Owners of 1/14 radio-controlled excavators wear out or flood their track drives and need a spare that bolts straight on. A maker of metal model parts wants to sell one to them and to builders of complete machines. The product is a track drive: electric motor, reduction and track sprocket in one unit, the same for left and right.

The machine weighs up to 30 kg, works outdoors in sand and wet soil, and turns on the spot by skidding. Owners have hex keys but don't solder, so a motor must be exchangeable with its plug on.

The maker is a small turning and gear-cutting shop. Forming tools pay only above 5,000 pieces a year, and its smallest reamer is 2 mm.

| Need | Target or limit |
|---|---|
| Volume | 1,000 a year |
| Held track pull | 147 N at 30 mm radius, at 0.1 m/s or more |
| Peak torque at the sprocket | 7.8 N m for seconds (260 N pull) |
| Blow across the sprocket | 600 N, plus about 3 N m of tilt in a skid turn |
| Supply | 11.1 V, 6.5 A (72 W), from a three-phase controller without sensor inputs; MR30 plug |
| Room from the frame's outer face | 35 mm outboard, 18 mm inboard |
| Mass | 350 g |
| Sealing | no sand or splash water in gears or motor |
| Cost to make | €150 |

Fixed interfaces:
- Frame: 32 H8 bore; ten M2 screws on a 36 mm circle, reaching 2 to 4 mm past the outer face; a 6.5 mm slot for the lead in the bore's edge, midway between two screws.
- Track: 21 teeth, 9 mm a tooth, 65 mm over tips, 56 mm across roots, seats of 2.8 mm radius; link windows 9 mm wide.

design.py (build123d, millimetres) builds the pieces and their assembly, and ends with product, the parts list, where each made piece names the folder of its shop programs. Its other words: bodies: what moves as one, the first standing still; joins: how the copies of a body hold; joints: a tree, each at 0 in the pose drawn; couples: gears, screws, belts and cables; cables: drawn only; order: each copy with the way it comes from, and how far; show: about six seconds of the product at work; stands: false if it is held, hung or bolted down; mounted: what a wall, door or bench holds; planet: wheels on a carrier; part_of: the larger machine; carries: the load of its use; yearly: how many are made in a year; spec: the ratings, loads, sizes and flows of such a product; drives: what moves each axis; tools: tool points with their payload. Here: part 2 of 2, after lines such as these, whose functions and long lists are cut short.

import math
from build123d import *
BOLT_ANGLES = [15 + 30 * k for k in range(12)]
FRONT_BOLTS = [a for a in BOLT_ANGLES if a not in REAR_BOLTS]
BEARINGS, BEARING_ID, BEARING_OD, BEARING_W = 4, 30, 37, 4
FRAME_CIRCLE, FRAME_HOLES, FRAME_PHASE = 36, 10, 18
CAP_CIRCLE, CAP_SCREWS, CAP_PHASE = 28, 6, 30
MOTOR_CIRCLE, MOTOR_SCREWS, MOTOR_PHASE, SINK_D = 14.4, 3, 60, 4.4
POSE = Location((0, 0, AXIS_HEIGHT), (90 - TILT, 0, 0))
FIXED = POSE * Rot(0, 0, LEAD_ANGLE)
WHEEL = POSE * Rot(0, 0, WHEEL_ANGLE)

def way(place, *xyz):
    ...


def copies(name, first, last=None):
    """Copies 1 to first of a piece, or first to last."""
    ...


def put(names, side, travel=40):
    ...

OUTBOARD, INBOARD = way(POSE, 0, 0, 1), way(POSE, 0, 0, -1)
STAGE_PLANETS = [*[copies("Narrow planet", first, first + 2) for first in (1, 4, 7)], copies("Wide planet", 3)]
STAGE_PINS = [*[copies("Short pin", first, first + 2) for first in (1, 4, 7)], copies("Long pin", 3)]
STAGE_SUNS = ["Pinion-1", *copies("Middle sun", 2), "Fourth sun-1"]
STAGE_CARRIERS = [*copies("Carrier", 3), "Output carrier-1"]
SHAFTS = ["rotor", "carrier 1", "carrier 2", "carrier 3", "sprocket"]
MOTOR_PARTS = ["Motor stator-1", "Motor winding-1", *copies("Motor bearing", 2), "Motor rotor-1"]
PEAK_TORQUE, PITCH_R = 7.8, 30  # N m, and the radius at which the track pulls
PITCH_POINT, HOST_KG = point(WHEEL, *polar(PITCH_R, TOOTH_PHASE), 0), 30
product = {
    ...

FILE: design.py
    # The drum stands mouth up; hub, gears and motor go in from above, the gears on to pins that point up. A flat ram presses each pin and sun flush with its carrier.
    # The hub is pressed in cold by the split ring, so that the force passes through the outer rings only; with the drum warmed to 80 C it draws out by hand.
    # Gears are packed with grease for life; the nut and all screws take thread locker. The pinion is pressed to the rotor's boss with the shaft's tail on an anvil.
    # For service the motor comes off by the six housing screws, and the whole gear train comes out on that side.
    "order": [
        {"put": ["Drum-1"]},
        {"group": "output", "steps": [{"put": ["Output carrier-1"]}, put(STAGE_PINS[-1], OUTBOARD)]},
        put(["@output"], INBOARD),
        put(["Thrust pad-1"], INBOARD),
        put(["Bearing shim-1"], INBOARD),  # as thick as the seat is deeper than the clamped bearings are wide
        {"group": "hub", "steps": [
            {"put": ["Ring gear hub-1"]},
            put(["Felt ring-1"], OUTBOARD),
            *[put([f"Bearing inner ring-{k + 1}", f"Bearing outer ring-{k + 1}"], OUTBOARD) for k in range(BEARINGS)],
            put(["Bearing nut-1"], OUTBOARD),
            put(["Split ring half-1"], way(WHEEL, 0, 1, 0)),
            put(["Split ring half-2"], way(WHEEL, 0, -1, 0))]},
        put(["@hub"], INBOARD),
        put(["Sprocket-1"], OUTBOARD),
        put(copies("Flange screw", len(FRONT_BOLTS) + 1, len(BOLT_ANGLES)), INBOARD),
        put(copies("Flange screw", len(FRONT_BOLTS)), OUTBOARD),
        put(STAGE_PLANETS[-1], INBOARD),
        *[step for n in reversed(range(3)) for step in (
            put([f"Wear washer-{n + 1}"], INBOARD),
            {"group": SHAFTS[n + 1], "steps": [{"put": [STAGE_CARRIERS[n]]}, put(STAGE_PINS[n], OUTBOARD), put([STAGE_SUNS[n + 1]], OUTBOARD), put(STAGE_PLANETS[n], INBOARD)]},
            put([f"@{SHAFTS[n + 1]}"], INBOARD))],
        put(["Wear washer-4"], INBOARD),
        {"group": "motor", "steps": [
            {"put": [*MOTOR_PARTS, "Sleeve-1"]},
            put(["Wear plate-1"], OUTBOARD),
            put(["Pinion-1"], OUTBOARD),
            {"group": "housing", "steps": [{"put": ["Motor housing-1"]}, put(["Short pin-10"], OUTBOARD)]},
            put(["@housing"], INBOARD),  # its slot slides over the sleeve
            put(copies("Motor screw", MOTOR_SCREWS), INBOARD),
            put(["Slot cover-1"], way(FIXED, 1, 0, 0))]},
        put(["@motor"], INBOARD),
        put(copies("Housing screw", CAP_SCREWS), INBOARD),
        put(copies("Port screw", 2), OUTBOARD),
        put(["Plug body-1", "Plug shroud-1", *copies("Plug contact", 3)], [0, 0, 1]),
    ],
    "show": [{"move": {"sprocket": 360}, "seconds": 4, "steady": True}, {"move": {"sprocket": 240}, "seconds": 2}],
    "carries": [{"on": ["Sprocket-1"], "newtons": 600, "way": way(POSE, 0, 1, 0)}],
    "spec": {
        "grams": 290, "volts": 11.1, "watts": 72,  # at the current limit; 30 W at rated torque
        "loads": [{"joint": "sprocket", "newton_metres": PEAK_TORQUE},
                  {"on": "Sprocket-1", "newtons": 1000 * PEAK_TORQUE / PITCH_R, "way": way(WHEEL, 0, 1, 0), "at": PITCH_POINT}],
        "mates": [["Ring gear hub-1", f"PCD {FRAME_CIRCLE}"]],
    },
}
